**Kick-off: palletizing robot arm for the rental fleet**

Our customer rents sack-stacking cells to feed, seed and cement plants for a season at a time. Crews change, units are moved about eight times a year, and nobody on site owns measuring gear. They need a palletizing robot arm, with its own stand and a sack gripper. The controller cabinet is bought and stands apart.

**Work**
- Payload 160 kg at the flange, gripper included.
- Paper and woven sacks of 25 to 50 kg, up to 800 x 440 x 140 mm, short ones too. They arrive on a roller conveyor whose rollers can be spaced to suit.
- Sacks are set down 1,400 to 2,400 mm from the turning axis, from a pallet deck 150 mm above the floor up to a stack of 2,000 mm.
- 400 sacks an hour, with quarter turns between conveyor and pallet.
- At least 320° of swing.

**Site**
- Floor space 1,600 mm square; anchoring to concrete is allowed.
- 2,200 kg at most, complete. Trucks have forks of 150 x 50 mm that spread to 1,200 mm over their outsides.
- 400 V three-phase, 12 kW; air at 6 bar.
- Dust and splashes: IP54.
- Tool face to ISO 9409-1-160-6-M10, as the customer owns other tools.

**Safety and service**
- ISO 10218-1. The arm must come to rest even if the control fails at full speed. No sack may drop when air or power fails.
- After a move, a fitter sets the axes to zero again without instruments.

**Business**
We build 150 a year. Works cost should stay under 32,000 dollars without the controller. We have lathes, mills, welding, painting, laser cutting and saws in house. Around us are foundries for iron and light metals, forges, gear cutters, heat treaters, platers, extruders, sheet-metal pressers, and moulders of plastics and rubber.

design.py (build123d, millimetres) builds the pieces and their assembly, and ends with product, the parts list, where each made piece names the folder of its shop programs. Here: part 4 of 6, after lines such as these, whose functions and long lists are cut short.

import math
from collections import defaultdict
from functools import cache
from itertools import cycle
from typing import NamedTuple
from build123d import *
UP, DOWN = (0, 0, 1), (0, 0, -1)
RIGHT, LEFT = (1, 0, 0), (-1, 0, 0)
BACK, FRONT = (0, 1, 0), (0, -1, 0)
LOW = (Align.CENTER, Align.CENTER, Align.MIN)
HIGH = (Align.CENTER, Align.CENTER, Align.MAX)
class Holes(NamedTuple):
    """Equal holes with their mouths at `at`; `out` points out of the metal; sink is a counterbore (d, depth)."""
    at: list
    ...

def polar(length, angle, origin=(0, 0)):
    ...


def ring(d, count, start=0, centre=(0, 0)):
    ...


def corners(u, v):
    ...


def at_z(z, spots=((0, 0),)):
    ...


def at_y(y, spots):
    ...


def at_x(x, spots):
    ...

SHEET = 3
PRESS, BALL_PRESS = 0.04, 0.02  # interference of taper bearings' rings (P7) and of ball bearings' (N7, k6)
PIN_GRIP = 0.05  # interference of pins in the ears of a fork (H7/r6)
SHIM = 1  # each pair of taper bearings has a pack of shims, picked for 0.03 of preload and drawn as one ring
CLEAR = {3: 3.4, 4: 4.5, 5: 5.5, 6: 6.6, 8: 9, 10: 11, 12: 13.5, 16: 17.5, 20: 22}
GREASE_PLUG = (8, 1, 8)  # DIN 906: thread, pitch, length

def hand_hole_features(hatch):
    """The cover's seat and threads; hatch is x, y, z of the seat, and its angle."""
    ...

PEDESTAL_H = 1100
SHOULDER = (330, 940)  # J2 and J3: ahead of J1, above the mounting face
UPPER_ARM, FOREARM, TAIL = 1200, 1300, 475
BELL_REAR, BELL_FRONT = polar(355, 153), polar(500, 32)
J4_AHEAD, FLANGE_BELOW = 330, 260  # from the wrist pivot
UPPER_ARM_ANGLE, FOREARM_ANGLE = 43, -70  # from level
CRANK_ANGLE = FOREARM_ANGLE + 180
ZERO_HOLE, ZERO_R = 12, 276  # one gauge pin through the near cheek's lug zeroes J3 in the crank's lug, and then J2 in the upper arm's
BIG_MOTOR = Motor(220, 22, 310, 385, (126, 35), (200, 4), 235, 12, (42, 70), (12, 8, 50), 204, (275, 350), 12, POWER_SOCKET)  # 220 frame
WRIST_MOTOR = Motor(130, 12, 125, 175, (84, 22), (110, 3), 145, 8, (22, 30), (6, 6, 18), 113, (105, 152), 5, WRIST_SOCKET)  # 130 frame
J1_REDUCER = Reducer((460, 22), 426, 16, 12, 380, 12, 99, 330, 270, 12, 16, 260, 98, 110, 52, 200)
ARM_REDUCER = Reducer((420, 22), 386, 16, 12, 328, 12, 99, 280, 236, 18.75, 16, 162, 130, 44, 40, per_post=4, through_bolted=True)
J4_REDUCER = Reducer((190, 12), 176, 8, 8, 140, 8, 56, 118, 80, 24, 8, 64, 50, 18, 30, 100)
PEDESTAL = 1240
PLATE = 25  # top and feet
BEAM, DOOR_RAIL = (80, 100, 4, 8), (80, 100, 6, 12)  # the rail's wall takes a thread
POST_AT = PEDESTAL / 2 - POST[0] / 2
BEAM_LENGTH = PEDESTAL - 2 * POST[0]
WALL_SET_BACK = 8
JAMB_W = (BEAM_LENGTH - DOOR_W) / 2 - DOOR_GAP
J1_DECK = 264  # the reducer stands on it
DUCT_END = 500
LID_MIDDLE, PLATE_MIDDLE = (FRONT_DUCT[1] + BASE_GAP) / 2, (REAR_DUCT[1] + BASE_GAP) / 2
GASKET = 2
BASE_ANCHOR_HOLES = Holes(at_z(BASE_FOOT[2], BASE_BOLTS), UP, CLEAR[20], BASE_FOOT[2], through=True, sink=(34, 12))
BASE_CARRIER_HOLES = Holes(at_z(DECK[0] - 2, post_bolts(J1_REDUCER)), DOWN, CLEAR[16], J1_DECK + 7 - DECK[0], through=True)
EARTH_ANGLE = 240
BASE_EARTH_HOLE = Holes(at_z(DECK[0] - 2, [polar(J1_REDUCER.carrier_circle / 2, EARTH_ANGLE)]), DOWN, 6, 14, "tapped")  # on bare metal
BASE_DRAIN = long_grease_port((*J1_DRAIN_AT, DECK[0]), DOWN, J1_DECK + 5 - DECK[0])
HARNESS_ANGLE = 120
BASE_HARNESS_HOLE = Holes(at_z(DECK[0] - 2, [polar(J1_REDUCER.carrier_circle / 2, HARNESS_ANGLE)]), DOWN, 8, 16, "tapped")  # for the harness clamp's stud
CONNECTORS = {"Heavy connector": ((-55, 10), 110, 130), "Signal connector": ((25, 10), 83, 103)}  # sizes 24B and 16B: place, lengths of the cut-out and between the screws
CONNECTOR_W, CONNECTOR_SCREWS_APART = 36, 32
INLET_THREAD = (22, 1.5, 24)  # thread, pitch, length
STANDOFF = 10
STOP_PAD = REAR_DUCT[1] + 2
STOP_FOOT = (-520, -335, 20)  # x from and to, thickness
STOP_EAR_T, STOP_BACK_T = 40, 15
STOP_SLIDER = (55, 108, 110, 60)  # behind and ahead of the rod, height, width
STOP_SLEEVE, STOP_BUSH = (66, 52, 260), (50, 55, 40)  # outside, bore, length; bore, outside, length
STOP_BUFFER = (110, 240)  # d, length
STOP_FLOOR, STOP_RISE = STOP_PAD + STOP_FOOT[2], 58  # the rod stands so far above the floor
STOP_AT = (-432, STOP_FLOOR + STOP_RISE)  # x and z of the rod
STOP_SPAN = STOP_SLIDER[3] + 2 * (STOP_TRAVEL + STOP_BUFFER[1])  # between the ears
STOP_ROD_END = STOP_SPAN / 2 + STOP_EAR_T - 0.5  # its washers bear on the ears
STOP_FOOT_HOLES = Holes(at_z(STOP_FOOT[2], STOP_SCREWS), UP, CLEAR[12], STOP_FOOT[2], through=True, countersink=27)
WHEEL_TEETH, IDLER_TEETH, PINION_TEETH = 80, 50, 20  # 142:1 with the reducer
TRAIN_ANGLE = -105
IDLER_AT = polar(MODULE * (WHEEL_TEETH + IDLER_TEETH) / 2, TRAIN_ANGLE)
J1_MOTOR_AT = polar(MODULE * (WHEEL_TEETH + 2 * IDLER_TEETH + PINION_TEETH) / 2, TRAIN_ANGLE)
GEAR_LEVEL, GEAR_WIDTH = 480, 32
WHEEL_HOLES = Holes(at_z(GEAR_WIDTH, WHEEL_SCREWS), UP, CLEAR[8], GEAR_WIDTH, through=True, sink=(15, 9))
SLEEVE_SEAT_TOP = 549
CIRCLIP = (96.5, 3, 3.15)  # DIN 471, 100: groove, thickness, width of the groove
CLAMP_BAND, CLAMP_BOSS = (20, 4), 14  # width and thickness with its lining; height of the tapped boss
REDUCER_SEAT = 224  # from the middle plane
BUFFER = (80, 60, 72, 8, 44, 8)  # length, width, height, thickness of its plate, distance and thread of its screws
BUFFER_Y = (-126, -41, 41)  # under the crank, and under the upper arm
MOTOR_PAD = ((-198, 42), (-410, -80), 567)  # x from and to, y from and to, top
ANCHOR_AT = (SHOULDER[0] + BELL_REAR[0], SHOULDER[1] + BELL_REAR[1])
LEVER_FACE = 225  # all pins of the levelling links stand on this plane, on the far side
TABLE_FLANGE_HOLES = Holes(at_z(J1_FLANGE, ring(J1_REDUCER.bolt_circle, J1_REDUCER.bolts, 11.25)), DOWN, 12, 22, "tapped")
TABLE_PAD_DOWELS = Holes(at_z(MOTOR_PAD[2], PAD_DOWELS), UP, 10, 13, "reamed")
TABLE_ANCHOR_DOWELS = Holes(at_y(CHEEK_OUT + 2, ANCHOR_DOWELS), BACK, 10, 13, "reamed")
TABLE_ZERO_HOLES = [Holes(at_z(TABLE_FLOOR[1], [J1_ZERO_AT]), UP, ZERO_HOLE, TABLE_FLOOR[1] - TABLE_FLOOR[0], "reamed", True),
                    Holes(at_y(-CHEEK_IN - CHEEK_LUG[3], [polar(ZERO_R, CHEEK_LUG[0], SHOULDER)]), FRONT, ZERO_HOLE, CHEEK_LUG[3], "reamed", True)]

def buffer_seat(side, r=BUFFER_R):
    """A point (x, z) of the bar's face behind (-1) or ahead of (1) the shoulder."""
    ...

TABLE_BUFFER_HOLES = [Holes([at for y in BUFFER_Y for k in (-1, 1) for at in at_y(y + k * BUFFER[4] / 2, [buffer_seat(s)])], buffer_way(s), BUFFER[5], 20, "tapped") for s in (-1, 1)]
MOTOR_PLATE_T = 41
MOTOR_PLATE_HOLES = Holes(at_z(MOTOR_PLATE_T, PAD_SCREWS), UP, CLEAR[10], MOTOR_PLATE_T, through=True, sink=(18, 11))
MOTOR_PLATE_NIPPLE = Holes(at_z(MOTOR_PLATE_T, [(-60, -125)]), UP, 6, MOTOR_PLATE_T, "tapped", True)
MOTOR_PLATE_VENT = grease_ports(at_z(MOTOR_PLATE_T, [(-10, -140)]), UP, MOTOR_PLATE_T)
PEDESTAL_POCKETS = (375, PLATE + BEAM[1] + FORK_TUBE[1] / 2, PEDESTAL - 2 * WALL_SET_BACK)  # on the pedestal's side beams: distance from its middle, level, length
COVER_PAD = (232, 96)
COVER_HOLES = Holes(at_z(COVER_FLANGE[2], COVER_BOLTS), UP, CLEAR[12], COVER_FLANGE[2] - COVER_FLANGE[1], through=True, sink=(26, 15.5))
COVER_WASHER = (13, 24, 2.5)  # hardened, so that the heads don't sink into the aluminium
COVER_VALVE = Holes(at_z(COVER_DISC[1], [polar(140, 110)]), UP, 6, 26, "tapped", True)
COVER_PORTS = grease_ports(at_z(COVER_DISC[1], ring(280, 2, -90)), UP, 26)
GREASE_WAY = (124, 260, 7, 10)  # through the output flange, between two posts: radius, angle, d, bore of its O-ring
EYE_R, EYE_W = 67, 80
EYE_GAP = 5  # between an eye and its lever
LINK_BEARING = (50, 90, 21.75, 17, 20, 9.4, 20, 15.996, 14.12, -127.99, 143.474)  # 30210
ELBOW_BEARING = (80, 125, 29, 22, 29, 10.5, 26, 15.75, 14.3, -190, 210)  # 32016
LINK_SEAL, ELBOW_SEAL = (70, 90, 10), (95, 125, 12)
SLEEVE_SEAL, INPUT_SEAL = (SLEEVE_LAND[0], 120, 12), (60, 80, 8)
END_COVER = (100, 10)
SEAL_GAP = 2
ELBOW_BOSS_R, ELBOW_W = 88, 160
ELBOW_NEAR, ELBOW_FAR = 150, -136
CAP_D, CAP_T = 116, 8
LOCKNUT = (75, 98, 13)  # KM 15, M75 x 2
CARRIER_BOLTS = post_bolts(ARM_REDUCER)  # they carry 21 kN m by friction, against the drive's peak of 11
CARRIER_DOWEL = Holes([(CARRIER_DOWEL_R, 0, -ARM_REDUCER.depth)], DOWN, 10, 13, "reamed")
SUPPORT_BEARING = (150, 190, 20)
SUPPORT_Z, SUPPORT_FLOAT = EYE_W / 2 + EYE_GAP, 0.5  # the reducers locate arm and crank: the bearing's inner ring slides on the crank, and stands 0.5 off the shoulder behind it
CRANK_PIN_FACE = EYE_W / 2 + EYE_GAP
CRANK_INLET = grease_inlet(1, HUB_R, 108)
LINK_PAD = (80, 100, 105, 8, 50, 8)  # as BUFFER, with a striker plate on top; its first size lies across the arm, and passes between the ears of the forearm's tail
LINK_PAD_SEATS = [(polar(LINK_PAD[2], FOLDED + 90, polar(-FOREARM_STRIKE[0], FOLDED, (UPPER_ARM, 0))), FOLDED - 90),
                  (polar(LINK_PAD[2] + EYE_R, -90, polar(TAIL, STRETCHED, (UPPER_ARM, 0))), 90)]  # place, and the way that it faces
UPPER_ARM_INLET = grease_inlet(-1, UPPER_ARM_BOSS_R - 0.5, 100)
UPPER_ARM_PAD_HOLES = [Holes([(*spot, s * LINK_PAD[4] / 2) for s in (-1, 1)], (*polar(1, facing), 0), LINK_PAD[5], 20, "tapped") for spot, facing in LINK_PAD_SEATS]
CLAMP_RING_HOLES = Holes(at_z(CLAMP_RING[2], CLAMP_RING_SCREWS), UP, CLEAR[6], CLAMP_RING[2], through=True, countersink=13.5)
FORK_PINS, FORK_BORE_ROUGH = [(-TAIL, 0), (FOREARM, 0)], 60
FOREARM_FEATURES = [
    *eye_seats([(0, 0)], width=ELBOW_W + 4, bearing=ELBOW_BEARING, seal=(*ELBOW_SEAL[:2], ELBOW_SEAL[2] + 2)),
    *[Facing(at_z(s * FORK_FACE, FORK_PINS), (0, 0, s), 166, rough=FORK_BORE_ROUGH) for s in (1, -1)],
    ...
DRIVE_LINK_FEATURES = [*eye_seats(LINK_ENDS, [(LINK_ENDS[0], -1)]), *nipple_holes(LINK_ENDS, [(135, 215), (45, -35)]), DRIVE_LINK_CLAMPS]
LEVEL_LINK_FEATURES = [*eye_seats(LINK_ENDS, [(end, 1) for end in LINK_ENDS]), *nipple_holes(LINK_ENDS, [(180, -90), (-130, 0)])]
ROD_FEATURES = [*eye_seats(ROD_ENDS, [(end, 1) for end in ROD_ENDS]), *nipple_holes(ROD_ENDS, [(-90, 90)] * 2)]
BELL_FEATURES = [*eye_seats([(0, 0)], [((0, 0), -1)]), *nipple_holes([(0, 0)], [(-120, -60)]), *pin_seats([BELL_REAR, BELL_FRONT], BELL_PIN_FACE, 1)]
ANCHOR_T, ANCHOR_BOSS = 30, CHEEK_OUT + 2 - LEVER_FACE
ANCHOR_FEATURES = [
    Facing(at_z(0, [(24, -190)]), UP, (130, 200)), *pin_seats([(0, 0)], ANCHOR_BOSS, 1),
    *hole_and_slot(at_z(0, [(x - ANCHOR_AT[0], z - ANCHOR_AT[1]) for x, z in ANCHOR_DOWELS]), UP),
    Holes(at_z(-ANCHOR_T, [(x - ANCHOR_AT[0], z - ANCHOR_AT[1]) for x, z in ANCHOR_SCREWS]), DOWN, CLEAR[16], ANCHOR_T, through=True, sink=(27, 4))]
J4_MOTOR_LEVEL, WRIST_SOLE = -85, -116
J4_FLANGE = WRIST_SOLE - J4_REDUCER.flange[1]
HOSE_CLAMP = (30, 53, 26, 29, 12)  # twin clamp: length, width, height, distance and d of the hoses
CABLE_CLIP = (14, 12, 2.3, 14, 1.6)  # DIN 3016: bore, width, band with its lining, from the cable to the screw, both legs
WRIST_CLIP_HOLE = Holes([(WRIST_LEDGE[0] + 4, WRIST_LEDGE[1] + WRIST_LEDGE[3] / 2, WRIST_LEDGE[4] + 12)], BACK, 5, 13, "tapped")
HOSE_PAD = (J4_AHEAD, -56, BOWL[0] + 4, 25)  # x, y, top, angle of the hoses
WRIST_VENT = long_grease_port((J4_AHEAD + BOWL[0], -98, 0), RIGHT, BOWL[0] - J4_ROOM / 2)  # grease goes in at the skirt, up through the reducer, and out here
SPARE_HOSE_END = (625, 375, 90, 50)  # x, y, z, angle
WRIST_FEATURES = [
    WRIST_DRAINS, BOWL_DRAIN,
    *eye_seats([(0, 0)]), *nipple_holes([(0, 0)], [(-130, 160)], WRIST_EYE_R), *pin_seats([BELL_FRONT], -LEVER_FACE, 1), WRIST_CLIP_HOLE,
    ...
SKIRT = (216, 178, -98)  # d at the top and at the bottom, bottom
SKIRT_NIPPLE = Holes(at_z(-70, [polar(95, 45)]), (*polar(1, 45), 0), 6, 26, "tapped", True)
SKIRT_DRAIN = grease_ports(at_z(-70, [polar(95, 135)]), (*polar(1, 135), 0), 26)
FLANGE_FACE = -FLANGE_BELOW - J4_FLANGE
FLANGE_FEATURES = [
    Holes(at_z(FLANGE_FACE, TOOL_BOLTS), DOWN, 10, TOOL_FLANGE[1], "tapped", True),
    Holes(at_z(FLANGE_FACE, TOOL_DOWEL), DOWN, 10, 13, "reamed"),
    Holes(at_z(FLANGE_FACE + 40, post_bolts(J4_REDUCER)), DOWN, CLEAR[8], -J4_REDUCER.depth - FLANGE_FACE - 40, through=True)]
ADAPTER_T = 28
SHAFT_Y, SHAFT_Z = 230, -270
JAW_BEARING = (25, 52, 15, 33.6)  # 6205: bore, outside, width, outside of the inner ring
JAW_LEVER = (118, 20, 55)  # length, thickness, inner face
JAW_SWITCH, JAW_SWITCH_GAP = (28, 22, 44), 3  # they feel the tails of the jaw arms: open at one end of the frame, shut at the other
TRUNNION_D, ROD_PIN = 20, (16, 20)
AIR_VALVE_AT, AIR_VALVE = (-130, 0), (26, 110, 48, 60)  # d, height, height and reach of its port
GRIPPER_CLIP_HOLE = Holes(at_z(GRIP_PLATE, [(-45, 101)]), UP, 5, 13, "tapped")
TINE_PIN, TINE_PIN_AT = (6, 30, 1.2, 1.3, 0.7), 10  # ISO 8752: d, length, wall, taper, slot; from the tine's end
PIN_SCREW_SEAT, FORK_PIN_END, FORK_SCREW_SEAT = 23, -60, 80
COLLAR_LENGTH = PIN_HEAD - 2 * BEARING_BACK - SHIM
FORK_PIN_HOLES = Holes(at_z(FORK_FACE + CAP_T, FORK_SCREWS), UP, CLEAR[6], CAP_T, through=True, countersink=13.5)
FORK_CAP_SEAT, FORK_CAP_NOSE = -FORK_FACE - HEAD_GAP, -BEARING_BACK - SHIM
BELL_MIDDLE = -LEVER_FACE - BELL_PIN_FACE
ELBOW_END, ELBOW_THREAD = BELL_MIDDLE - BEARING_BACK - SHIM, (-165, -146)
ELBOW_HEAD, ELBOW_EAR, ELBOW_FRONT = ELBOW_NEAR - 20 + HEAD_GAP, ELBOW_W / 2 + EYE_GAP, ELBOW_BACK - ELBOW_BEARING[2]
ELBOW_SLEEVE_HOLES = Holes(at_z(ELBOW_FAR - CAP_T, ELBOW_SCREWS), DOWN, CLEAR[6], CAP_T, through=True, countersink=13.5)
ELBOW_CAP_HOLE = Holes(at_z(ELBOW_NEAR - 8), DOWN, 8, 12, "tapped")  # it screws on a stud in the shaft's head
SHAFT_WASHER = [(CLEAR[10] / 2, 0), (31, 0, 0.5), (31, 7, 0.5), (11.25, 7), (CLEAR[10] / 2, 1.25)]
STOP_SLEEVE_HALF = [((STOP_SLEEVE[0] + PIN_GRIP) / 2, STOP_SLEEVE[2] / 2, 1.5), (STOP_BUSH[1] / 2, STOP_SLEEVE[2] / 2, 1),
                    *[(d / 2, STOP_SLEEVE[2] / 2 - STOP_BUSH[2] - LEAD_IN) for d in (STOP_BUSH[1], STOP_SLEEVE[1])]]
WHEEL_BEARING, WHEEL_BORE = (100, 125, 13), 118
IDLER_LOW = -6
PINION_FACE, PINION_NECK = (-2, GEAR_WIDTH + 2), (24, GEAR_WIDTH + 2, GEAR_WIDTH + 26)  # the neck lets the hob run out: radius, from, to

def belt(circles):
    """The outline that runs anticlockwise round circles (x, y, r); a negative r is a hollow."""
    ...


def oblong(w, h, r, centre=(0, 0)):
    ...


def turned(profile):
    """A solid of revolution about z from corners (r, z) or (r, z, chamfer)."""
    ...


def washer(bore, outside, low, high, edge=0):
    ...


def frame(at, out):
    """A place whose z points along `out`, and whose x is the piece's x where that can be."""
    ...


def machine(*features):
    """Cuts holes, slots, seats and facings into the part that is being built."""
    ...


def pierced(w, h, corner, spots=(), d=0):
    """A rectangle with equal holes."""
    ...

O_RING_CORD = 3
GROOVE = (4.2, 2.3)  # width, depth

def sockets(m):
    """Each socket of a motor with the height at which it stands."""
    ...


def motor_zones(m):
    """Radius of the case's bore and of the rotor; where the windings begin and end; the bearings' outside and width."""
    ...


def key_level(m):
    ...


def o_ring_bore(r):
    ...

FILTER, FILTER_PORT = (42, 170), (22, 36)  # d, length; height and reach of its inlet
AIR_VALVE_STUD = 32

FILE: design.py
def make_air_filter():
    d, length = FILTER
    with BuildPart() as unit:
        add(turned([(0, 0), (3, 0), (3, -16), (6, -16, 1), (6, 0), (d / 2 - 2, 0), (d / 2 - 2, 45), (d / 2 - 6, 45), (d / 2 - 6, 60), (d / 2, 60, 2), (d / 2, length, 3), (9, length), (9, length + 20, 1), (0, length + 20)]))
        with Locations(frame((0, 0, FILTER_PORT[0]), LEFT)):
            Cylinder(10, FILTER_PORT[1], align=LOW)  # push-in inlet
    return unit.part


def make_air_valve():
    """It stands on the top plate by its threaded outlet; its inlet points to -x."""
    (d, height, level, reach), stud = AIR_VALVE, INLET_THREAD[0] / 2
    with BuildPart() as valve:
        add(turned([(0, -AIR_VALVE_STUD), (stud, -AIR_VALVE_STUD, 1), (stud, 0), (d / 2, 0), (d / 2, level + 20, 2), (7, level + 20), (7, height - 22), (d / 2 + 2, height - 22, 2), (d / 2 + 2, height, 3), (0, height)]))
        add(nut(0, 27, 8))
        with Locations(frame((0, 0, level), LEFT)):
            Cylinder(10, reach, align=LOW)
    return valve.part


def make_jaw_switch():
    with BuildPart() as switch:
        Box(*JAW_SWITCH, align=LOW)
        fillet(switch.edges().filter_by(Axis.Z), 3)
        machine(Holes(at_z(JAW_SWITCH[2]), UP, CLEAR[6], JAW_SWITCH[2], through=True))
    return switch.part


def make_heavy_connector(name):
    _, length, apart = CONNECTORS[name]
    insert = oblong(CONNECTOR_W - 2, length - 4, 3)
    with BuildPart() as connector:
        extrude(pierced(45, apart + 12, 4, corners(CONNECTOR_SCREWS_APART / 2, apart / 2), CLEAR[4]), amount=5, dir=UP)
        extrude(oblong(43, length + 8, 5), amount=30, dir=UP)
        extrude(insert, amount=22, dir=DOWN)
        extrude(insert.moved(Pos(0, 0, 30)), amount=14, dir=DOWN, mode=Mode.SUBTRACT)
    return connector.part


def clamp_height(bundle):
    """From the foot of a harness clamp to the middle of its bundle."""
    return CLAMP_BOSS + CLAMP_BAND[1] + bundle / 2


def make_harness_clamp(bundle):
    """Two lined half bands, screwed together at their ears; the bundle runs along x."""
    width, thick = CLAMP_BAND
    with BuildPart() as clamp:
        Cylinder(8, CLAMP_BOSS + thick, align=LOW)
        with BuildSketch(Plane.YZ):
            with Locations((0, clamp_height(bundle))):
                Circle(bundle / 2 + thick)
                Rectangle(bundle + 32, 2 * thick)
                Circle(bundle / 2, mode=Mode.SUBTRACT)
        extrude(amount=width / 2, both=True)
        with Locations(*[(0, s * (bundle / 2 + 10), clamp_height(bundle)) for s in (-1, 1)]):
            Cylinder(4.5, 4 * thick)
        machine(Holes(at_z(0), DOWN, 8, CLAMP_BOSS - 1, through=True))
    return clamp.part


def make_cable_clip():
    """The origin is under its screw; the cable runs along y."""
    d, width, band, reach, legs = CABLE_CLIP
    with BuildPart() as clip:
        with BuildSketch(Plane.XZ):
            with Locations((-reach, 0)):
                Rectangle(reach + width / 2, legs, align=(Align.MIN, Align.MIN))
            with Locations((-reach, d / 2 + band + 0.1)):
                Circle(d / 2 + band)
                Circle(d / 2, mode=Mode.SUBTRACT)
        extrude(amount=width / 2, both=True)
        fillet(clip.edges().filter_by(Axis.Z).group_by(Axis.X)[-1], 0.4 * width)
        machine(Holes(at_z(legs), UP, CLEAR[5], legs, through=True))
    return clip.part


def make_hose_clamp():
    length, width, height, apart, d = HOSE_CLAMP
    with BuildPart() as clamp:
        Box(length, width, height, align=LOW)
        fillet(clamp.edges().filter_by(Axis.X), 3)
        machine(Holes(at_z(height), UP, CLEAR[6], height, through=True), Holes(at_x(length / 2, [(s * apart / 2, height / 2) for s in (-1, 1)]), RIGHT, d + 0.2, length, through=True))
    return clamp.part


def make_air_inlet():
    d, _, length = INLET_THREAD
    with BuildPart() as union:
        add(turned([(0, -length), (d / 2, -length, 1), (d / 2, 0), (d / 2 - 1, 0), (d / 2 - 1, 18, 1), (0, 18)]))
        add(nut(0, 27, 6))
        Cylinder(4.5, 2 * length, mode=Mode.SUBTRACT)
    return union.part


# ================================================================ standard parts
def socket(size, top):
    """Sinks the hexagon socket into the screw head that is being built."""
    with BuildSketch(Plane.XY.offset(top), mode=Mode.PRIVATE) as hexagon:
        RegularPolygon(size / 2, 6, major_radius=False)
    extrude(hexagon.sketch, amount=0.6 * size, dir=DOWN, mode=Mode.SUBTRACT)


@cache
def make_screw(standard, d, length):
    head = {"ISO4762": [(0.75 * d + (d < 12) * 0.5, 0), (0.75 * d + (d < 12) * 0.5, d, 0.1 * d), (0, d)],
            "ISO7380": [(0.875 * d, 0), (0.875 * d, 0.1 * d), (0.7 * d, 0.35 * d), (0.38 * d, 0.55 * d), (0, 0.55 * d)],
            "ISO7045": [(0.93 * d, 0), (0.93 * d, 0.35 * d), (0.53 * d, 0.8 * d), (0, 0.8 * d)],
            "ISO10642": [(1.12 * d, 0), (0, 0)], "ISO4026": [(0, 0)]}[standard]
    with BuildPart() as screw:
        add(turned([(0, -length), (d / 2, -length, 0.6), (d / 2, -0.62 * d if standard == "ISO10642" else 0), *head]))
        socket(round(d * (0.83 if standard == "ISO4762" else 0.55)), head[-1][1])
    return screw.part


def make_shoulder_screw():
    d, length = ROD_PIN
    with BuildPart() as screw:
        add(turned([(0, -length - 18), (6, -length - 18, 1), (6, -length), (d / 2, -length), (d / 2, 0), (12, 0), (12, 11, 1), (0, 11)]))
        socket(8, 11)
    return screw.part


def nut(thread, flats, height):
    with BuildPart() as part:
        with BuildSketch():
            RegularPolygon(flats / 2, 6, major_radius=False)
            if thread:
                Circle(thread / 2, mode=Mode.SUBTRACT)
        extrude(amount=height)
    return part.part


def make_thin_nut():
    return nut(16, 24, 8)


def make_bulkhead_nut():
    return nut(INLET_THREAD[0], 27, 6)


def make_grease_plug():
    d, pitch, length = GREASE_PLUG
    with BuildPart() as part:
        add(turned([(0, -length), (d / 2 - length / 32, -length, 0.6 * pitch), (d / 2, 0, 0.6 * pitch), (0, 0)]))
        socket(4, 0)
    return part.part


def make_circlip():
    """Sprung into its groove; the gap is at -y."""
    inner, back, lug, lug_width, gap, hole = CIRCLIP[0] / 2, 9, 9.6, 7, 9.8, 3.5
    across = (gap + lug_width) / 2
    with BuildPart() as clip:
        with BuildSketch():
            with Locations((0, 0.2 * back)):
                Circle(inner + 0.8 * back)
            Rectangle(gap + 2 * lug_width, inner + 2 * lug, align=(Align.CENTER, Align.MAX))
            Circle(inner + lug, mode=Mode.INTERSECT)
            Circle(inner, mode=Mode.SUBTRACT)
            Rectangle(gap, inner + 2 * lug, align=(Align.CENTER, Align.MAX), mode=Mode.SUBTRACT)
            with Locations(*[(s * across, -math.sqrt((inner + lug - hole) ** 2 - across ** 2)) for s in (-1, 1)]):
                Circle(hole / 2, mode=Mode.SUBTRACT)
        extrude(amount=CIRCLIP[1])
    return clip.part


EARTH_LUG = (10, 1.7, 18, 5.5, 8)  # width and thickness of the palm, reach from the hole, d and length of the barrel
TOOTHED_WASHER = (6.4, 11, 0.7)  # pressed flat


def make_toothed_washer():
    bore, outside, thick = TOOTHED_WASHER
    with BuildPart() as part:
        add(washer(bore, outside, 0, thick))
        with PolarLocations(outside / 2, 12):
            Box(2.4, 0.5, 3 * thick, mode=Mode.SUBTRACT)
    return part.part


def make_earth_lug():
    width, thick, reach, d, barrel = EARTH_LUG
    with BuildPart() as lug:
        with BuildSketch():
            add(belt([(0, 0, width / 2), (reach - barrel, 0, d / 2)]))
            Circle(3.2, mode=Mode.SUBTRACT)
        extrude(amount=thick)
        with Locations(frame((reach - barrel, 0, d / 2 + 0.1), RIGHT)):
            Cylinder(d / 2, barrel, align=LOW)
            Cylinder(1.9, barrel, align=LOW, mode=Mode.SUBTRACT)
    return lug.part


def make_locknut():
    thread, outside, height = LOCKNUT
    with BuildPart() as locknut:
        add(washer(thread, outside, 0, height, 1))
        with PolarLocations(outside / 2, 4):
            Box(7, 8, 2 * height + 2, mode=Mode.SUBTRACT)
    return locknut.part


def make_key(size):
    """It lies in its seat: x is outward, z along the shaft."""
    with BuildPart() as key:
        with BuildSketch(Plane.YZ):
            SlotOverall(size[2], size[0], rotation=90)
        extrude(amount=size[1])
    return key.part


def taper_outer_ring(size):
    _, outside, _, width, _, _, _, angle, _, apex, _ = size
    slope = math.tan(math.radians(angle))
    with BuildPart() as part:
        Cylinder(outside / 2, width, align=LOW)
        fillet(part.edges().filter_by(GeomType.CIRCLE).sort_by(Axis.Z)[0], 1.5)
        Cone(0.04 - apex * slope, 0.04 + (width - apex) * slope, width, align=LOW, mode=Mode.SUBTRACT)
    return part.part


def taper_inner_ring(size):
    """The inner ring with its rollers and cage."""
    bore, outside, back, _, width, roller, count, angle, lean, apex, reach = size
    half = math.radians(angle - lean)  # the roller's own taper
    slope, long = math.tan(math.radians(lean) - half), 0.68 * width
    low, high = back - 0.87 * width, back - 0.19 * width  # the raceway lies between two ribs
    r_low, r_high = (low - apex) * slope + 0.05, (high - apex) * slope + 0.05
    cage, flare = (bore + outside) / 4 + 0.2 * roller, 0.41 * width * math.tan(math.radians(lean))
    with BuildPart() as part:
        with Locations((0, 0, (low + high) / 2)):
            Cone(cage - flare, cage + flare, 0.82 * width)
            Cone(cage - flare - 0.12 * roller, cage + flare - 0.12 * roller, 0.82 * width, mode=Mode.SUBTRACT)
        with Locations(*[Rot(0, 0, 360 * k / count) * Pos(0, 0, apex) * Rot(0, lean, 0) * Pos(0, 0, reach) for k in range(count)]):
            Cone((reach - long / 2) * math.tan(half), (reach + long / 2) * math.tan(half), long)
        with BuildSketch(Plane.XZ):
            Polygon((bore / 2, back - width), (r_low + 0.12 * roller, back - width), (r_low + 0.12 * roller, low), (r_low, low), (r_high, high),
                    (r_high + 0.35 * roller, high), (r_high + 0.35 * roller, back), (bore / 2, back), align=None)
        revolve(axis=Axis.Z)
        fillet(part.edges().filter_by(GeomType.CIRCLE).group_by(Axis.Z)[-1].sort_by(SortBy.RADIUS)[0], 1.5)
    return part.part


def ball_race(size):
    """The outside diameter of a ball bearing's inner ring."""
    return size[3] if len(size) > 3 else size[0] + 0.35 * (size[1] - size[0])


def raceway(size, gap):
    """The corners, from below, of the groove by which the balls hold the inner ring; it is drawn square."""
    r, deep, w = ball_race(size) / 2 + gap, 0.04 * (size[1] - size[0]), size[2]
    return [(r, 0.3 * w + gap), (r - deep, 0.3 * w + gap), (r - deep, 0.7 * w - gap), (r, 0.7 * w - gap)]


def ball_inner_ring(size):
    bore, race, w = size[0] / 2, ball_race(size) / 2, size[2]
    return turned([(bore, 0, 0.3), (race, 0, 0.3), *raceway(size, 0), (race, w, 0.3), (bore, w, 0.3)])


def ball_outer_ring(size):
    """The outer ring with the band of balls, which stands back from the faces."""
    inside, land, outside, w = ball_race(size) / 2 + 0.05, size[1] / 2 - 0.16 * (size[1] - size[0]), size[1] / 2, size[2]
    return turned([(inside, 0.5), (land, 0.5), (land, 0), (outside, 0, 0.3), (outside, w, 0.3), (land, w), (land, w - 0.5), (inside, w - 0.5), *raceway(size, 0.05)[::-1]])


def make_shaft_seal(size):
    """As fitted: its rubber case is squeezed to the bore, its lip stretched to the shaft. The air side lies on z = 0."""
    r, outside, w = size[0] / 2, size[1] / 2, size[2]
    return turned([(r + 0.22 * w, 0), (outside, 0), (outside, w, 0.5), (outside - 2.5, w), (outside - 2.5, 0.28 * w), (r + 0.36 * w, 0.28 * w), (r + 0.36 * w, 0.95 * w), (r + 0.23 * w, 0.95 * w), (r, 0.72 * w), (r + 0.2 * w, 0.28 * w)])


def make_end_cover():
    r, w = END_COVER[0] / 2, END_COVER[1]
    return turned([(0, 0), (r, 0), (r, w, 0.5), (r - 4, w), (r - 4, 2.5), (0, 2.5)])


def make_o_ring(bore):
    return Solid.make_torus((bore + O_RING_CORD) / 2, O_RING_CORD / 2)


def make_dowel():
    return turned([(0, 0), (5, 0, 1), (5, 24, 1), (0, 24)])


def make_grease_nipple(d=6, flats=7):
    with BuildPart() as nipple:
        add(turned([(0, -5.5), (d / 2, -5.5, 0.6), (d / 2, 3), (2.45, 4.4), (2.45, 5.8), (3.25, 6.8), (3.25, 7.9), (1.6, 10.5), (0, 10.5)]))
        with BuildSketch():
            RegularPolygon(flats / 2, 6, major_radius=False, rotation=30)
        extrude(amount=3)
        add(washer(0, 2.5, -5.5, 3), mode=Mode.SUBTRACT)
        add(washer(0, 2, 10, 10.5), mode=Mode.SUBTRACT)
        with Locations((0, 0, 9.6)):
            Sphere(0.9)  # the ball that closes it
    return nipple.part


def make_relief_valve():
    with BuildPart() as valve:
        add(turned([(0, -5.5), (3, -5.5, 0.6), (3, 7), (2, 7), (2, 9), (3.5, 9), (3.5, 10.5, 0.5), (0, 10.5)]))
        add(nut(0, 8, 4))
        add(washer(0, 2.5, -5.5, 3), mode=Mode.SUBTRACT)
    return valve.part


def make_buffer(size):
    """A polyurethane block, bonded to a steel plate on which its two screws bear."""
    length, width, height, plate_t, apart, screw = size
    with BuildPart() as buffer:
        extrude(oblong(length, width, 4), amount=height, dir=UP)
        chamfer(buffer.edges().group_by(Axis.Z)[-1], 2)
        machine(Holes(at_z(height, ring(apart, 2)), UP, CLEAR[screw], height, through=True, sink=(screw + 7, height - plate_t)))
    return buffer.part


def make_stop_buffer():
    return washer(STOP_SLEEVE[0] - 0.5, STOP_BUFFER[0], 0, STOP_BUFFER[1], 2)


def make_stop_bush():
    return washer(STOP_BUSH[0] + 0.08, STOP_BUSH[1] + PIN_GRIP, 0, STOP_BUSH[2], 0.5)


def make_hole_plug():
    r = ZERO_HOLE / 2
    return turned([(r - 1.5, -8), (r + 0.02, -8, 0.5), (r + 0.02, 0), (r + 3, 0), (r + 3, 2, 0.5), (0, 2), (0, 0), (r - 1.5, 0)])


def make_shim(size):
    return washer(size[0] + 0.1, size[1], 0, SHIM)


def make_spring_pin():
    d, length, wall, taper, slot = TINE_PIN
    with BuildPart() as pin:
        add(turned([(d / 2 - wall, -length), (d / 2 - wall / 2, -length), (d / 2, taper - length), (d / 2, -taper), (d / 2 - wall / 2, 0), (d / 2 - wall, 0)]))
        with Locations((d / 2, 0, 0)):
            Box(d, slot, length, align=HIGH, mode=Mode.SUBTRACT)
    return pin.part


def make_hardened_washer():
    return washer(*COVER_WASHER[:2], 0, COVER_WASHER[2])


def make_large_washer():
    return washer(10.5, 30, 0, 2.5)


def make_trunnion_bush():
    return washer(TRUNNION_D + 0.04, TRUNNION_D + 4 + PRESS, 0, JAW_LEVER[1], 0.3)


def make_standoff():
    return washer(3, 4.2, 0, STANDOFF)


# ================================================================ assembly: where each copy stands, on which body, and how it gets there
places, bodies, joins, order = defaultdict(list), defaultdict(list), [], []
SCREWS = set()


def put(piece, body, *spots):
    """Sets copies of a piece on a body, and gives their names."""
    names = [f"{piece}-{len(places[piece]) + k}" for k in range(1, len(spots) + 1)]
    places[piece] += spots
    bodies[body] += names
    return names


def point(place, at=(0, 0, 0)):
    return [round(v, 4) for v in (place * Pos(at)).position]


def way(place, toward=UP):
    return [round(a - b, 4) for a, b in zip((place * Pos(toward)).position, place.position)]


def step(names, toward=None, travel=0, place=Location()):
    return {"put": names, "from": way(place, toward), "travel": travel} if toward else {"put": names}


def group(name, steps):
    """Builds something aside; gives the name by which it is put in."""
    order.append({"group": name, "steps": steps})
    return ["@" + name]


def join(kind, names, other):
    joins.extend([name, other[0], kind] for name in names)
    return names


def screws(size, body, place, spots, out, lift=0, standard="ISO4762"):
    """The step that drives screws (d, length) whose heads bear `lift` outside of the spots."""
    kind = {"ISO4762": "Screw", "ISO7380": "Button screw", "ISO7045": "Pan screw", "ISO10642": "Countersunk screw", "ISO4026": "Set screw"}[standard]
    piece = f"{kind} M{size[0]}x{size[1]}"
    SCREWS.add((piece, standard, *size))
    return step(put(piece, body, *[place * frame(at, out) * Pos(0, 0, lift) for at in spots]), out, size[1] + 20, place)


def screws_in(size, body, place, holes, lift=0, standard="ISO4762"):
    """Screws whose heads bear on the mouths, or in the counterbores, of these holes."""
    return screws(size, body, place, holes.at, holes.out, lift - (holes.sink[1] if holes.sink else 0), standard)


def fitted(piece, body, place, holes, lift=0):
    """The step that sets a piece in each of these holes."""
    return step(put(piece, body, *[place * frame(at, holes.out) * Pos(0, 0, lift) for at in holes.at]), holes.out, 30, place)


def dowels(body, place, holes, owner):
    done = fitted("Dowel", body, place, holes, -12)
    join("press", done["put"], owner)
    return done


FLIP = Rot(0, 180, 0)


def in_plane(pivot, angle=0):
    """The place of a link: its origin on a pivot (x, z above the mounting face), its z toward the near side."""
    return Pos(pivot[0], 0, PEDESTAL_H + pivot[1]) * Rot(90, 0, 0) * Rot(0, 0, angle)


def shifted(pivot, by):
    return (pivot[0] + by[0], pivot[1] + by[1])


def bearing(name, inner_body, outer_body, place, seat=None, shaft=None):
    """Both rings of a bearing; the outer one is pressed into `seat`, the inner one on `shaft`."""
    inner, outer = put(f"{name} inner ring", inner_body, place), put(f"{name} outer ring", outer_body, place)
    return (join("press", inner, shaft) if shaft else inner) + (join("press", outer, seat) if seat else outer)


def eye(link, body, pin_body, place, sealed, name="Link", width=EYE_W, size=LINK_BEARING, seal=LINK_SEAL, between=()):
    """The steps that fill an eye, whose middle is at `place`, with two taper roller bearings, with what lies between them, and with seals on the sides named."""
    steps = []
    for side, turn, first in ((1, Location(), ()), (-1, FLIP, between)):
        back = width / 2 - seal[2] - SEAL_GAP - size[2]
        steps += [*first, step(bearing(f"{name} bearing", pin_body, body, place * turn * Pos(0, 0, back), link), UP, 60, place * turn)]
        if side in sealed:
            steps.append(step(join("press", put(f"{name} seal", body, place * turn * Pos(0, 0, width / 2) * FLIP), link), UP, 20, place * turn))
    return steps


def collar(lever_body, foot):
    """The steps that lay shims and collar between an eye's inner ring and its lever."""
    return [step(put("Link shim", lever_body, foot * Pos(0, 0, COLLAR_LENGTH)), DOWN, 30, foot), step(put("Pin collar", lever_body, foot), DOWN, 30, foot)]


def end_cover(link, body, place):
    return step(join("press", put("End cover", body, place * FLIP), link), UP, 20, place)


def link_pin(link, body, lever_body, foot, piece="Link pin", screw=70):
    """The steps that pin an eye to a lever whose face is at `foot`, and cover it."""
    return [step(put(piece, lever_body, foot), UP, 140, foot), screws((12, screw), lever_body, foot, at_z(PIN_SCREW_SEAT), UP), end_cover(link, body, foot * Pos(0, 0, EYE_GAP + EYE_W))]


def fork_pin(forearm, spot):
    """The steps that pin an eye into one of the forearm's forks."""
    place = AT_FOREARM * Pos(spot) * FLIP
    return [step(join("press", put("Fork pin", "forearm", place), forearm), UP, 170, place), screws_in((6, 20), "forearm", place, FORK_PIN_HOLES, standard="ISO10642"),
            step(put("Link shim", "forearm", place * Pos(0, 0, FORK_CAP_NOSE)), DOWN, 80, place), step(join("press", put("Fork cap", "forearm", place), forearm), DOWN, 80, place),
            screws((12, 160), "forearm", place, at_z(FORK_SCREW_SEAT), UP)]


def nipples(body, place, features):
    """The steps that give each eye its grease nipple, and the valve by which air and old grease leave it."""
    ways = [f for f in features if isinstance(f, Holes) and f.d == 6 and f.out[2] == 0]
    return [fitted(piece, body, place, holes) for piece, holes in zip(cycle(("Grease nipple", "Relief valve")), ways)]


def harness_cover(body, place, hatch):
    """The steps that screw a harness clamp on its cover, outside the link, and the cover over its hand hole."""
    seat = place * Location(hatch[:3], hatch[3])
    built = group(f"{body} cover", [step(put("Harness cover", body, seat * Pos(0, 0, -SHEET))), step(put("Arm harness clamp", body, seat), UP, 20, seat),
                                    screws((8, 16), body, seat, at_z(-SHEET), DOWN, standard="ISO7380")])
    return [step(built, DOWN, 70, seat), screws_in((6, 16), body, place, hand_hole_features(hatch)[1], SHEET, "ISO7380")]


def cable_clip(body, place):
    """The steps that screw a clip down over the signal cable."""
    return [step(put("Cable clip", body, place), UP, 20, place), screws((5, 12), body, place, at_z(CABLE_CLIP[4]), UP)]


def o_ring(bore, body, place, toward):
    """The step that lays an O-ring in its groove, in a face at `place` that looks `toward` +z or -z."""
    return step(put(f"O-ring {bore}", body, place * Pos(0, 0, toward[2] * (O_RING_CORD / 2 - GROOVE[1]))), toward, 100, place)


def motor(name, m, body, rotor_body, place, turn=0):
    """The steps that ready a motor with its key and O-ring; its flange is at `place`."""
    shaft = place * Rot(0, 0, turn)
    rotor = put(f"{name} rotor", rotor_body, shaft)
    unit = [*put(f"{name} frame", body, place), *put(f"{name} stator", body, place), *rotor, *put(f"{name} brake", body, place), *put(f"{name} encoder", body, place),
            *put(f"{name} bearing", body, place * Pos(0, 0, 4), place * Pos(0, 0, motor_zones(m)[3] + 2))]
    key = join("press", put(f"{name} key", rotor_body, shaft * Pos(m.shaft[0] / 2 + 3 - m.key[1], 0, key_level(m))), rotor)
    return [step(unit), step(key, RIGHT, 15, shaft), o_ring(m.o_ring, body, place, DOWN)]


def input_gear_on(name, body, place, size):
    """The steps that screw a reducer's input gear on the motor's shaft."""
    return [step(put(f"{name} input gear", body, place), DOWN, 90, place), screws(size, body, place, at_z(2), DOWN)]


def socket_place(m, place, k):
    socket_size, level = list(sockets(m))[k]
    return place * frame((0, -m.frame / 2 - socket_size[2], level), FRONT)


def mount_motor(m, body, place, plug_names, turns=(0, 0)):
    """The steps that screw a motor down and plug it in."""
    return [screws((m.bolt, 45 if m is BIG_MOTOR else 25), body, place, at_z(m.flange, ring(m.bolt_circle, 4, 45)), UP),
            *[step(put(name, body, socket_place(m, place, k) * Rot(0, 0, turns[k])), FRONT, 30, place) for k, name in enumerate(plug_names)]]


def reducer(name, r, case_body, carrier_body, case, carrier):
    """The parts of a reducer, but for its input gear."""
    return [*put(f"{name} case", case_body, case), *put(f"{name} carrier", carrier_body, carrier), *put(f"{name} bearing", case_body, case * Pos(0, 0, -0.24 * r.depth), case * Pos(0, 0, -0.9 * r.depth)),
            *put(f"{name} disc", carrier_body, carrier * Pos(0, 0, -0.46 * r.depth), carrier * Pos(0, 0, -0.68 * r.depth)),
            *put(f"{name} crankshaft", carrier_body, *[carrier * Pos(x, y) for x, y in ring(r.crank_circle, 3)])]


ELBOW = polar(UPPER_ARM, UPPER_ARM_ANGLE, SHOULDER)
WRIST = polar(FOREARM, FOREARM_ANGLE, ELBOW)
CRANK_PIN, TAIL_PIN = polar(TAIL, CRANK_ANGLE, SHOULDER), polar(TAIL, CRANK_ANGLE, ELBOW)
BELL_REAR_PIN, BELL_FRONT_PIN, WRIST_PIN = shifted(ELBOW, BELL_REAR), shifted(ELBOW, BELL_FRONT), shifted(WRIST, BELL_FRONT)
AT_BASE = Pos(0, 0, PEDESTAL_H)
AT_UPPER_ARM, AT_CRANK, AT_FOREARM, AT_WRIST = in_plane(SHOULDER, UPPER_ARM_ANGLE), in_plane(SHOULDER, CRANK_ANGLE), in_plane(ELBOW, FOREARM_ANGLE), in_plane(WRIST)
AT_J1_MOTOR = AT_BASE * Pos(*J1_MOTOR_AT, MOTOR_PAD[2] + MOTOR_PLATE_T) * Rot(0, 0, -90)
J4_PLUGS = ("Wrist power plug", "Angled signal plug")
J1_PLUG_TURNS, J4_PLUG_TURNS = (180, 90), (90, 90)  # which way the angled plugs point
AT_DRIVES = {"J3": in_plane(SHOULDER) * Pos(0, 0, REDUCER_SEAT), "J2": in_plane(SHOULDER) * FLIP * Pos(0, 0, REDUCER_SEAT)}

AT_J4 = AT_WRIST * frame((J4_AHEAD, J4_FLANGE, 0), BACK)
AT_J4_MOTOR = AT_J4 * Pos(0, 0, J4_MOTOR_LEVEL - J4_FLANGE)
AT_HOSE_CLAMP = AT_WRIST * Pos(HOSE_PAD[:3]) * Rot(0, 0, HOSE_PAD[3])
AT_GRIPPER = AT_J4 * Pos(0, 0, FLANGE_FACE)
AT_CLIPS = {"wrist": AT_WRIST * frame(WRIST_CLIP_HOLE.at[0], BACK), "gripper": AT_GRIPPER * Pos(*GRIPPER_CLIP_HOLE.at[0][:2], -ADAPTER_T) * Rot(0, 0, -90)}
AT_JAWS = {"near": AT_GRIPPER * Pos(0, -SHAFT_Y, SHAFT_Z), "far": AT_GRIPPER * Rot(0, 0, 180) * Pos(0, -SHAFT_Y, SHAFT_Z)}
AT_LID = AT_BASE * frame((0, -DUCT_END - GASKET, LID_MIDDLE), FRONT)
AT_BOARD = AT_LID * Pos(0, 0, SHEET - STANDOFF) * FLIP
AT_EARTH = AT_BASE * Pos(BASE_EARTH_HOLE.at[0]) * Rot(0, 0, EARTH_ANGLE + 90) * FLIP
AT_BASE_CLAMP = AT_BASE * Pos(BASE_HARNESS_HOLE.at[0]) * Rot(0, 0, HARNESS_ANGLE - 90) * Rot(180, 0, 0)
AT_STOP = in_plane(STOP_AT)
AT_HOSE_COUPLING = AT_WRIST * Pos(SPARE_HOSE_END[:3]) * Rot(0, 0, SPARE_HOSE_END[3]) * Rot(0, 90, 0)
AT_CONNECTORS = AT_BASE * frame((-DUCT_END - GASKET, 0, PLATE_MIDDLE), LEFT)
ALONG_X = Plane.YZ.location  # x across the gripper, y up, z along it


def pedestal():
    """A MIG-welded frame of hollow sections, clad with sheet."""
    quarters = [Rot(0, 0, 90 * k) for k in range(4)]
    side = -PEDESTAL / 2 + WALL_SET_BACK
    feet = put("Pedestal foot", "ground", *[q * Pos(POST_AT, POST_AT) for q in quarters])
    posts = put("Post", "ground", *[q * Pos(POST_AT, POST_AT, PEDESTAL_H / 2) * Rot(0, 90, 0) for q in quarters])
    order.extend([step(feet), step(posts, UP, 20)])
    for post, foot in zip(posts, feet):
        join("weld", [post], [foot])
    rails = []
    for level in (PLATE + BEAM[1] / 2, PEDESTAL_H - PLATE - BEAM[1] / 2):
        beams = [put("Beam" if k else "Door rail", "ground", q * Pos(0, side + BEAM[0] / 2, level))[0] for k, q in enumerate(quarters)]
        order.append(step(beams, UP, 120))
        for k, beam in enumerate(beams):
            join("weld", [posts[k - 2], posts[k - 1]], [beam])
        rails.append(beams)
    across, pocket_level, _ = PEDESTAL_POCKETS
    pockets = put("Pedestal pocket", "ground", *[Pos(0, s * across, pocket_level) for s in (-1, 1)])
    order.append(step(pockets, RIGHT, PEDESTAL))
    for k in (1, 3):
        join("weld", pockets, [rails[0][k]])
    top = put("Pedestal top", "ground", Pos(0, 0, PEDESTAL_H - PLATE))
    order.append(step(top, UP, 20))
    join("weld", posts + rails[1], top)
    for k, q in enumerate(quarters):
        face = q * frame((0, side, PEDESTAL_H / 2), FRONT)
        sheets = put("Pocket wall" if k % 2 else "Wall", "ground", face) if k else put("Jamb", "ground", *[face * Pos(s * (BEAM_LENGTH - JAMB_W) / 2, 0) for s in (-1, 1)])
        order.append(step(sheets, UP, 20, face))
        join("weld", sheets, [rails[0][k]])
        join("weld", sheets, [rails[1][k]])


def j1_stop():
    """The steps that weld up the J1 stop, screw it on the rear duct, and thread the slider with its buffers on the rod."""
    at_foot, ends = AT_BASE * Pos(0, 0, STOP_PAD), (AT_STOP, AT_STOP * FLIP)
    foot, ears = put("Stop foot", "ground", at_foot), put("Stop ear", "ground", *[AT_STOP * Pos(0, 0, s * (STOP_SPAN + STOP_EAR_T) / 2) for s in (1, -1)])
    back = put("Stop back", "ground", AT_BASE * frame((STOP_FOOT[0], 0, STOP_FLOOR + STOP_SLIDER[2] / 2), RIGHT))
    join("weld", ears + back, foot)
    join("weld", ears, back)
    slider, sleeve = put("Stop slider", "J1 stop", AT_STOP), put("Stop sleeve", "J1 stop", AT_STOP)
    carriage, closing = [step(slider), step(join("press", sleeve, slider), UP, 180, AT_STOP)], []
    for end in ends:
        at_washer = end * Pos(0, 0, STOP_SPAN / 2 + STOP_EAR_T)
        carriage += [step(join("press", put("Stop bush", "J1 stop", end * Pos(0, 0, STOP_SLEEVE_HALF[-1][1])), sleeve), UP, 50, end),
                     step(join("press", put("Stop buffer", "J1 stop", end * Pos(0, 0, STOP_SLIDER[3] / 2)), sleeve), UP, 110, end)]
        closing += [step(put("Shaft washer", "ground", at_washer), UP, 20, end), screws((10, 25), "ground", at_washer, at_z(SHAFT_WASHER[2][1]), UP, standard="ISO10642")]
    return [step(group("stop bracket", [step(foot), step(ears, UP, 20), step(back, LEFT, 30)]), UP, 20), screws_in((12, 40), "ground", at_foot, STOP_FOOT_HOLES, standard="ISO10642"),
            step(group("stop slider", carriage), UP, 120), step(put("Stop rod", "ground", AT_STOP), UP, 2 * STOP_ROD_END + 20, AT_STOP), *closing]


def waist():
    """Base, J1 reducer, turntable and the J1 drive."""
    at_reducer, at_gears = AT_BASE * Pos(0, 0, J1_DECK + J1_REDUCER.depth), AT_BASE * Pos(0, 0, GEAR_LEVEL)
    at_wheel = at_gears * Rot(0, 0, TRAIN_ANGLE)
    base, table, sleeve = put("Base", "ground", AT_BASE), put("Turntable", "turntable", AT_BASE), put("Cable sleeve", "turntable", AT_BASE)
    wheel = put("Centre wheel", "J1 wheel", at_wheel)
    gearing = group("J1 gearing", [
        step(reducer("J1 reducer", J1_REDUCER, "turntable", "ground", at_reducer, at_reducer) + put("Centre gear", "J1 wheel", at_reducer * Rot(0, 0, TRAIN_ANGLE))),
        step(wheel, UP, 20), screws_in((8, 40), "J1 wheel", at_wheel, WHEEL_HOLES),
        step(bearing("Wheel bearing", "turntable", "J1 wheel", at_gears * Pos(0, 0, GEAR_WIDTH - WHEEL_BEARING[2]), wheel), UP, 20),
        o_ring(o_ring_bore(J1_REDUCER), "turntable", at_reducer * Pos(0, 0, J1_REDUCER.flange[1]), UP), o_ring(J1_REDUCER.output_o_ring, "ground", AT_BASE * Pos(0, 0, J1_DECK), DOWN)])
    sealed_base = group("base", [step(base), step(join("press", put("Sleeve seal", "ground", AT_BASE * Pos(0, 0, J1_DECK - SLEEVE_SEAL[2])), base), UP, 140),
                                 step(put("Earth lug", "ground", AT_EARTH), DOWN, 10), fitted("Toothed washer", "ground", AT_BASE, BASE_EARTH_HOLE, EARTH_LUG[1]),
                                 screws_in((6, 12), "ground", AT_BASE, BASE_EARTH_HOLE, EARTH_LUG[1] + TOOTHED_WASHER[2]), fitted("Grease plug", "ground", AT_BASE, BASE_DRAIN[1]),
                                 screws_in((8, 25), "ground", AT_BASE, BASE_HARNESS_HOLE, 12, "ISO4026"), step(put("Base harness clamp", "ground", AT_BASE_CLAMP), DOWN, 20)])
    order.extend([step(sealed_base, UP, 50), screws_in((20, 55), "ground", AT_BASE, BASE_ANCHOR_HOLES), *j1_stop()])
    order.append(step(group("waist", [
        step(table), step(join("press", sleeve, table), DOWN, 190), step(join("snap", put("Circlip", "turntable", AT_BASE * Pos(0, 0, SLEEVE_SEAT_TOP)), sleeve), UP, 15),
        step(gearing, DOWN, 290), screws((12, 40), "turntable", AT_BASE, TABLE_FLANGE_HOLES.at, DOWN, J1_REDUCER.flange[1])]), UP, 150))
    plugged = fitted("Hole plug", "turntable", AT_BASE, TABLE_ZERO_HOLES[0])
    join("press", plugged["put"], table)
    order.extend([screws_in((16, 70), "ground", AT_BASE, BASE_CARRIER_HOLES), plugged])  # the screws are driven from inside the pedestal

    at_plate, at_idler = AT_BASE * Pos(0, 0, MOTOR_PAD[2]), at_gears * Pos(IDLER_AT)
    plate, idler = put("Motor plate", "turntable", at_plate), put("Idler", "J1 idler", at_idler * Rot(0, 0, TRAIN_ANGLE + 180 / IDLER_TEETH))
    idler_group = group("idler", [step(idler), step(bearing("Ball bearing", "turntable", "J1 idler", at_idler * Pos(0, 0, IDLER_LOW), idler), DOWN, 20),
                                  step(put("Support ring", "turntable", at_idler * Pos(0, 0, IDLER_LOW + JAW_BEARING[2])), UP, 30),
                                  step(bearing("Ball bearing", "turntable", "J1 idler", at_idler * Pos(0, 0, GEAR_WIDTH - JAW_BEARING[2]), idler), UP, 20)])
    plate_group = group("motor plate", [
        step(plate), step(join("press", put("Link seal", "turntable", AT_J1_MOTOR * Pos(0, 0, -6) * FLIP), plate), UP, 20), step(put("Idler pin", "turntable", at_idler), DOWN, 20), step(idler_group, DOWN, 50),
        step(put("Large washer", "turntable", at_idler * Pos(0, 0, IDLER_LOW) * FLIP), DOWN, 10), screws((10, 120), "turntable", at_idler, at_z(IDLER_LOW - 2.5), DOWN)])
    at_pinion = at_gears * Pos(J1_MOTOR_AT) * Rot(0, 0, TRAIN_ANGLE + 180)
    motor_group = group("J1 motor", [*motor("Main motor", BIG_MOTOR, "turntable", "J1 rotor", AT_J1_MOTOR, TRAIN_ANGLE + 270),
                                     step(put("Pinion", "J1 rotor", at_pinion), DOWN, 80), screws((12, 80), "J1 rotor", at_pinion, at_z(PINION_FACE[0]), DOWN)])
    order.extend([dowels("turntable", AT_BASE, TABLE_PAD_DOWELS, table), step(plate_group, UP, 130), screws_in((10, 50), "turntable", at_plate, MOTOR_PLATE_HOLES),
                  fitted("Grease nipple", "turntable", at_plate, MOTOR_PLATE_NIPPLE), fitted("Grease plug", "turntable", at_plate, MOTOR_PLATE_VENT), step(motor_group, UP, 160),
                  *mount_motor(BIG_MOTOR, "turntable", AT_J1_MOTOR, ("Angled power plug", "Angled signal plug"), J1_PLUG_TURNS)])
    for side, holes in zip((-1, 1), TABLE_BUFFER_HOLES):
        order.extend([step(put("Buffer", "turntable", *[AT_BASE * frame(at, holes.out) for y in BUFFER_Y for at in at_y(y, [buffer_seat(side)])]), holes.out, 30),
                      screws_in((BUFFER[5], 25), "turntable", AT_BASE, holes, BUFFER[3])])
    return table


def shoulder():
    """Upper arm and crank between the cheeks, and their two drives."""
    arm, crank = put("Upper arm", "upper arm", AT_UPPER_ARM), put("Crank", "crank", AT_CRANK)
    at_ring = AT_UPPER_ARM * Pos(0, 0, SUPPORT_Z + SUPPORT_BEARING[2])
    pads = []
    for (spot, _), holes in zip(LINK_PAD_SEATS, UPPER_ARM_PAD_HOLES):
        at_pad = AT_UPPER_ARM * frame((*spot, 0), holes.out) * Rot(0, 0, 90)
        pads += [step(put("Link pad", "upper arm", at_pad), UP, 120, at_pad), screws_in((LINK_PAD[5], 25), "upper arm", AT_UPPER_ARM, holes, LINK_PAD[3])]
    order.append(step(group("arm and crank", [
        step(arm), *pads, fitted("Reducer nipple", "upper arm", AT_UPPER_ARM, UPPER_ARM_INLET[-1]),
        step(bearing("Support bearing", "crank", "upper arm", AT_UPPER_ARM * Pos(0, 0, SUPPORT_Z)), UP, 50, AT_UPPER_ARM), step(put("Clamp ring", "upper arm", at_ring), UP, 30, at_ring),
        screws_in((6, 20), "upper arm", at_ring, CLAMP_RING_HOLES, standard="ISO10642"), step(crank, UP, 60, AT_CRANK), fitted("Reducer nipple", "crank", AT_CRANK, CRANK_INLET[-1])]), UP, 520))
    for axis, body, at_output in (("J3", "crank", AT_CRANK), ("J2", "upper arm", AT_UPPER_ARM * FLIP)):
        at_case, at_carrier = AT_DRIVES[axis], at_output * Pos(0, 0, REDUCER_SEAT)
        at_motor = at_case * Pos(0, 0, COVER_PAD[1])
        cover = put("Shoulder cover", "turntable", at_case)
        cover_group = group(f"{axis} cover", [step(cover), step(join("press", put("Input seal", "turntable", at_motor * Pos(0, 0, -6) * FLIP), cover), UP, 20, at_case),
                                              fitted("Relief valve", "turntable", at_case, COVER_VALVE), fitted("Grease plug", "turntable", at_case, COVER_PORTS)])
        motor_group = group(f"{axis} motor", [*motor("Main motor", BIG_MOTOR, "turntable", f"{axis} rotor", at_motor), *input_gear_on("Arm reducer", f"{axis} rotor", at_case, (12, 45))])
        case, carrier, *inside = reducer("Arm reducer", ARM_REDUCER, "turntable", body, at_case, at_carrier)
        # The reducer stands on the three posts of its carrier while the dowel is pressed in, so that no force goes through its bearings.
        gearing = group(f"{axis} gearing", [step([carrier, case, *inside]), dowels(body, at_carrier, CARRIER_DOWEL, [carrier]),
                                            o_ring(GREASE_WAY[3], body, at_carrier * Pos(*polar(*GREASE_WAY[:2]), -ARM_REDUCER.depth), DOWN)])
        order.extend([step(gearing, UP, 160, at_case),
                      screws((16, 140), body, at_carrier, at_z(0, CARRIER_BOLTS), UP), o_ring(o_ring_bore(ARM_REDUCER), "turntable", at_case * Pos(0, 0, ARM_REDUCER.flange[1]), UP),
                      step(cover_group, UP, 90, at_case), fitted("Hardened washer", "turntable", at_case, COVER_HOLES, -COVER_HOLES.sink[1]),
                      screws_in((12, 60), "turntable", at_case, COVER_HOLES, COVER_WASHER[2]), step(motor_group, UP, 130, at_case),
                      *mount_motor(BIG_MOTOR, "turntable", at_motor, ("Power plug", "Encoder plug"))])
    return arm


def linkage(table, arm):
    """Forearm, bell crank and the two bowed links."""
    forearm = put("Forearm", "forearm", AT_FOREARM)
    at_elbow, at_bell = AT_UPPER_ARM * Pos(UPPER_ARM, 0), in_plane(ELBOW) * Pos(0, 0, BELL_MIDDLE)
    spacing = [step(put("Elbow shim", "upper arm", at_elbow * Pos(0, 0, ELBOW_FRONT - SHIM)), DOWN, 130, at_elbow), step(put("Elbow spacer", "upper arm", at_elbow), DOWN, 130, at_elbow)]
    filled = group("forearm", [step(forearm), *eye(forearm, "forearm", "upper arm", at_elbow, (1, -1), "Elbow", ELBOW_W, ELBOW_BEARING, ELBOW_SEAL, spacing), *nipples("forearm", AT_FOREARM, FOREARM_FEATURES)])
    order.extend([step(filled, RIGHT, 300, AT_UPPER_ARM), step(join("press", put("Elbow shaft", "upper arm", at_elbow), arm), UP, 460, at_elbow),
                  step(join("press", put("Elbow sleeve", "upper arm", at_elbow), arm), DOWN, 240, at_elbow), screws_in((6, 20), "upper arm", at_elbow, ELBOW_SLEEVE_HOLES, standard="ISO10642"),
                  step(put("Locknut", "upper arm", at_elbow * Pos(0, 0, ELBOW_FAR - CAP_T) * FLIP), DOWN, 160, at_elbow),
                  screws((8, 25), "upper arm", at_elbow, ELBOW_CAP_HOLE.at, UP, 10, "ISO4026"), step(put("Elbow cap", "upper arm", at_elbow), UP, 20, at_elbow)])

    bell, at_end = put("Bell crank", "bell crank", at_bell), at_elbow * Pos(0, 0, ELBOW_END) * FLIP
    filled = group("bell crank", [step(bell), *eye(bell, "bell crank", "upper arm", at_bell, (1,)), *nipples("bell crank", at_bell, BELL_FEATURES)])
    order.extend([step(filled, DOWN, 90, at_elbow), step(put("Link shim", "upper arm", at_end * Pos(0, 0, -SHIM)), UP, 20, at_end), step(put("Shaft washer", "upper arm", at_end), UP, 20, at_end),
                  screws((10, 25), "upper arm", at_end, at_z(SHAFT_WASHER[2][1]), UP, standard="ISO10642"), end_cover(bell, "bell crank", at_bell * FLIP * Pos(0, 0, EYE_W / 2))])

    at_link, foot = in_plane(CRANK_PIN, UPPER_ARM_ANGLE), in_plane(CRANK_PIN) * Pos(0, 0, CRANK_PIN_FACE) * FLIP
    link = put("Drive link", "drive link", at_link)
    filled = group("drive link", [step(link), *eye(link, "drive link", "crank", at_link, (1,)), *eye(link, "drive link", "forearm", in_plane(TAIL_PIN), (1, -1)), *collar("crank", foot),
                                  *nipples("drive link", at_link, DRIVE_LINK_FEATURES)])
    order.extend([step(filled, BACK, 250, at_link), *link_pin(link, "drive link", "crank", foot, "Crank pin", 90), *fork_pin(forearm, FORK_PINS[0])])

    at_anchor = in_plane(ANCHOR_AT) * Pos(0, 0, -LEVER_FACE - ANCHOR_BOSS)
    order.extend([dowels("turntable", AT_BASE, TABLE_ANCHOR_DOWELS, table), step(put("Anchor", "turntable", at_anchor), DOWN, 70, at_anchor), screws_in((16, 50), "turntable", at_anchor, ANCHOR_FEATURES[-1])])
    levelling_link("Level link", "level link", LEVEL_LINK_FEATURES, UPPER_ARM_ANGLE, ((ANCHOR_AT, "turntable"), (BELL_REAR_PIN, "bell crank")))
    return forearm


def levelling_link(piece, body, features, angle, ends):
    """A link on the far side, pinned to a lever at each end."""
    feet = [(in_plane(pivot) * Pos(0, 0, -LEVER_FACE), lever) for pivot, lever in ends]
    middle = Pos(0, 0, EYE_GAP + EYE_W / 2)
    at_link = feet[0][0] * middle * Rot(0, 0, angle)
    link = put(piece, body, at_link)
    filled = group(body, [step(link), *[s for foot, lever in feet for s in (*eye(link, body, lever, foot * middle, (-1,)), *collar(lever, foot))], *nipples(body, at_link, features)])
    order.extend([step(filled, BACK, 200, at_link), *[s for foot, lever in feet for s in link_pin(link, body, lever, foot)]])


def wrist(forearm):
    """The wrist with the J4 drive, and the front rod."""
    housing, skirt, flange = put("Wrist", "wrist", AT_WRIST), put("Wrist skirt", "wrist", AT_J4), put("Tool flange", "gripper", AT_J4)
    gearing = group("J4 gearing", [step(reducer("J4 reducer", J4_REDUCER, "wrist", "gripper", AT_J4, AT_J4)),
                                   o_ring(o_ring_bore(J4_REDUCER), "wrist", AT_J4 * Pos(0, 0, J4_REDUCER.flange[1]), UP), o_ring(o_ring_bore(J4_REDUCER), "wrist", AT_J4, DOWN),
                                   o_ring(J4_REDUCER.output_o_ring, "gripper", AT_J4 * Pos(0, 0, -J4_REDUCER.depth), DOWN)])
    sealed = group("skirt", [step(skirt), step(join("press", put("Flange seal", "wrist", AT_J4 * Pos(0, 0, SKIRT[2])), skirt), DOWN, 20),
                             fitted("Grease nipple", "wrist", AT_J4, SKIRT_NIPPLE, -0.5), fitted("Grease plug", "wrist", AT_J4, SKIRT_DRAIN, -2)])
    motor_group = group("J4 motor", [*motor("Wrist motor", WRIST_MOTOR, "wrist", "J4 rotor", AT_J4_MOTOR), *input_gear_on("J4 reducer", "J4 rotor", AT_J4, (5, 25))])
    built = group("wrist", [
        step(housing), *eye(housing, "wrist", "forearm", AT_WRIST, (1, -1)), *nipples("wrist", AT_WRIST, WRIST_FEATURES), fitted("Grease plug", "wrist", AT_WRIST, WRIST_VENT[1]), step(gearing, DOWN, 50), step(sealed, DOWN, 90),
        screws_in((8, 55), "wrist", AT_WRIST, WRIST_FEATURES[-1]), step(flange, DOWN, 60), screws_in((8, 50), "gripper", AT_J4, FLANGE_FEATURES[-1]), dowels("gripper", AT_J4, FLANGE_FEATURES[1], flange),
        step(put("Hose clamp", "wrist", AT_HOSE_CLAMP), UP, 20, AT_WRIST), screws((6, 40), "wrist", AT_HOSE_CLAMP, at_z(HOSE_CLAMP[2]), UP),
        step(motor_group, UP, 140), *mount_motor(WRIST_MOTOR, "wrist", AT_J4_MOTOR, J4_PLUGS, J4_PLUG_TURNS)])
    order.extend([step(built, RIGHT, 200, AT_FOREARM), *fork_pin(forearm, FORK_PINS[1])])
    levelling_link("Front rod", "front rod", ROD_FEATURES, FOREARM_ANGLE, ((BELL_FRONT_PIN, "bell crank"), (WRIST_PIN, "wrist")))
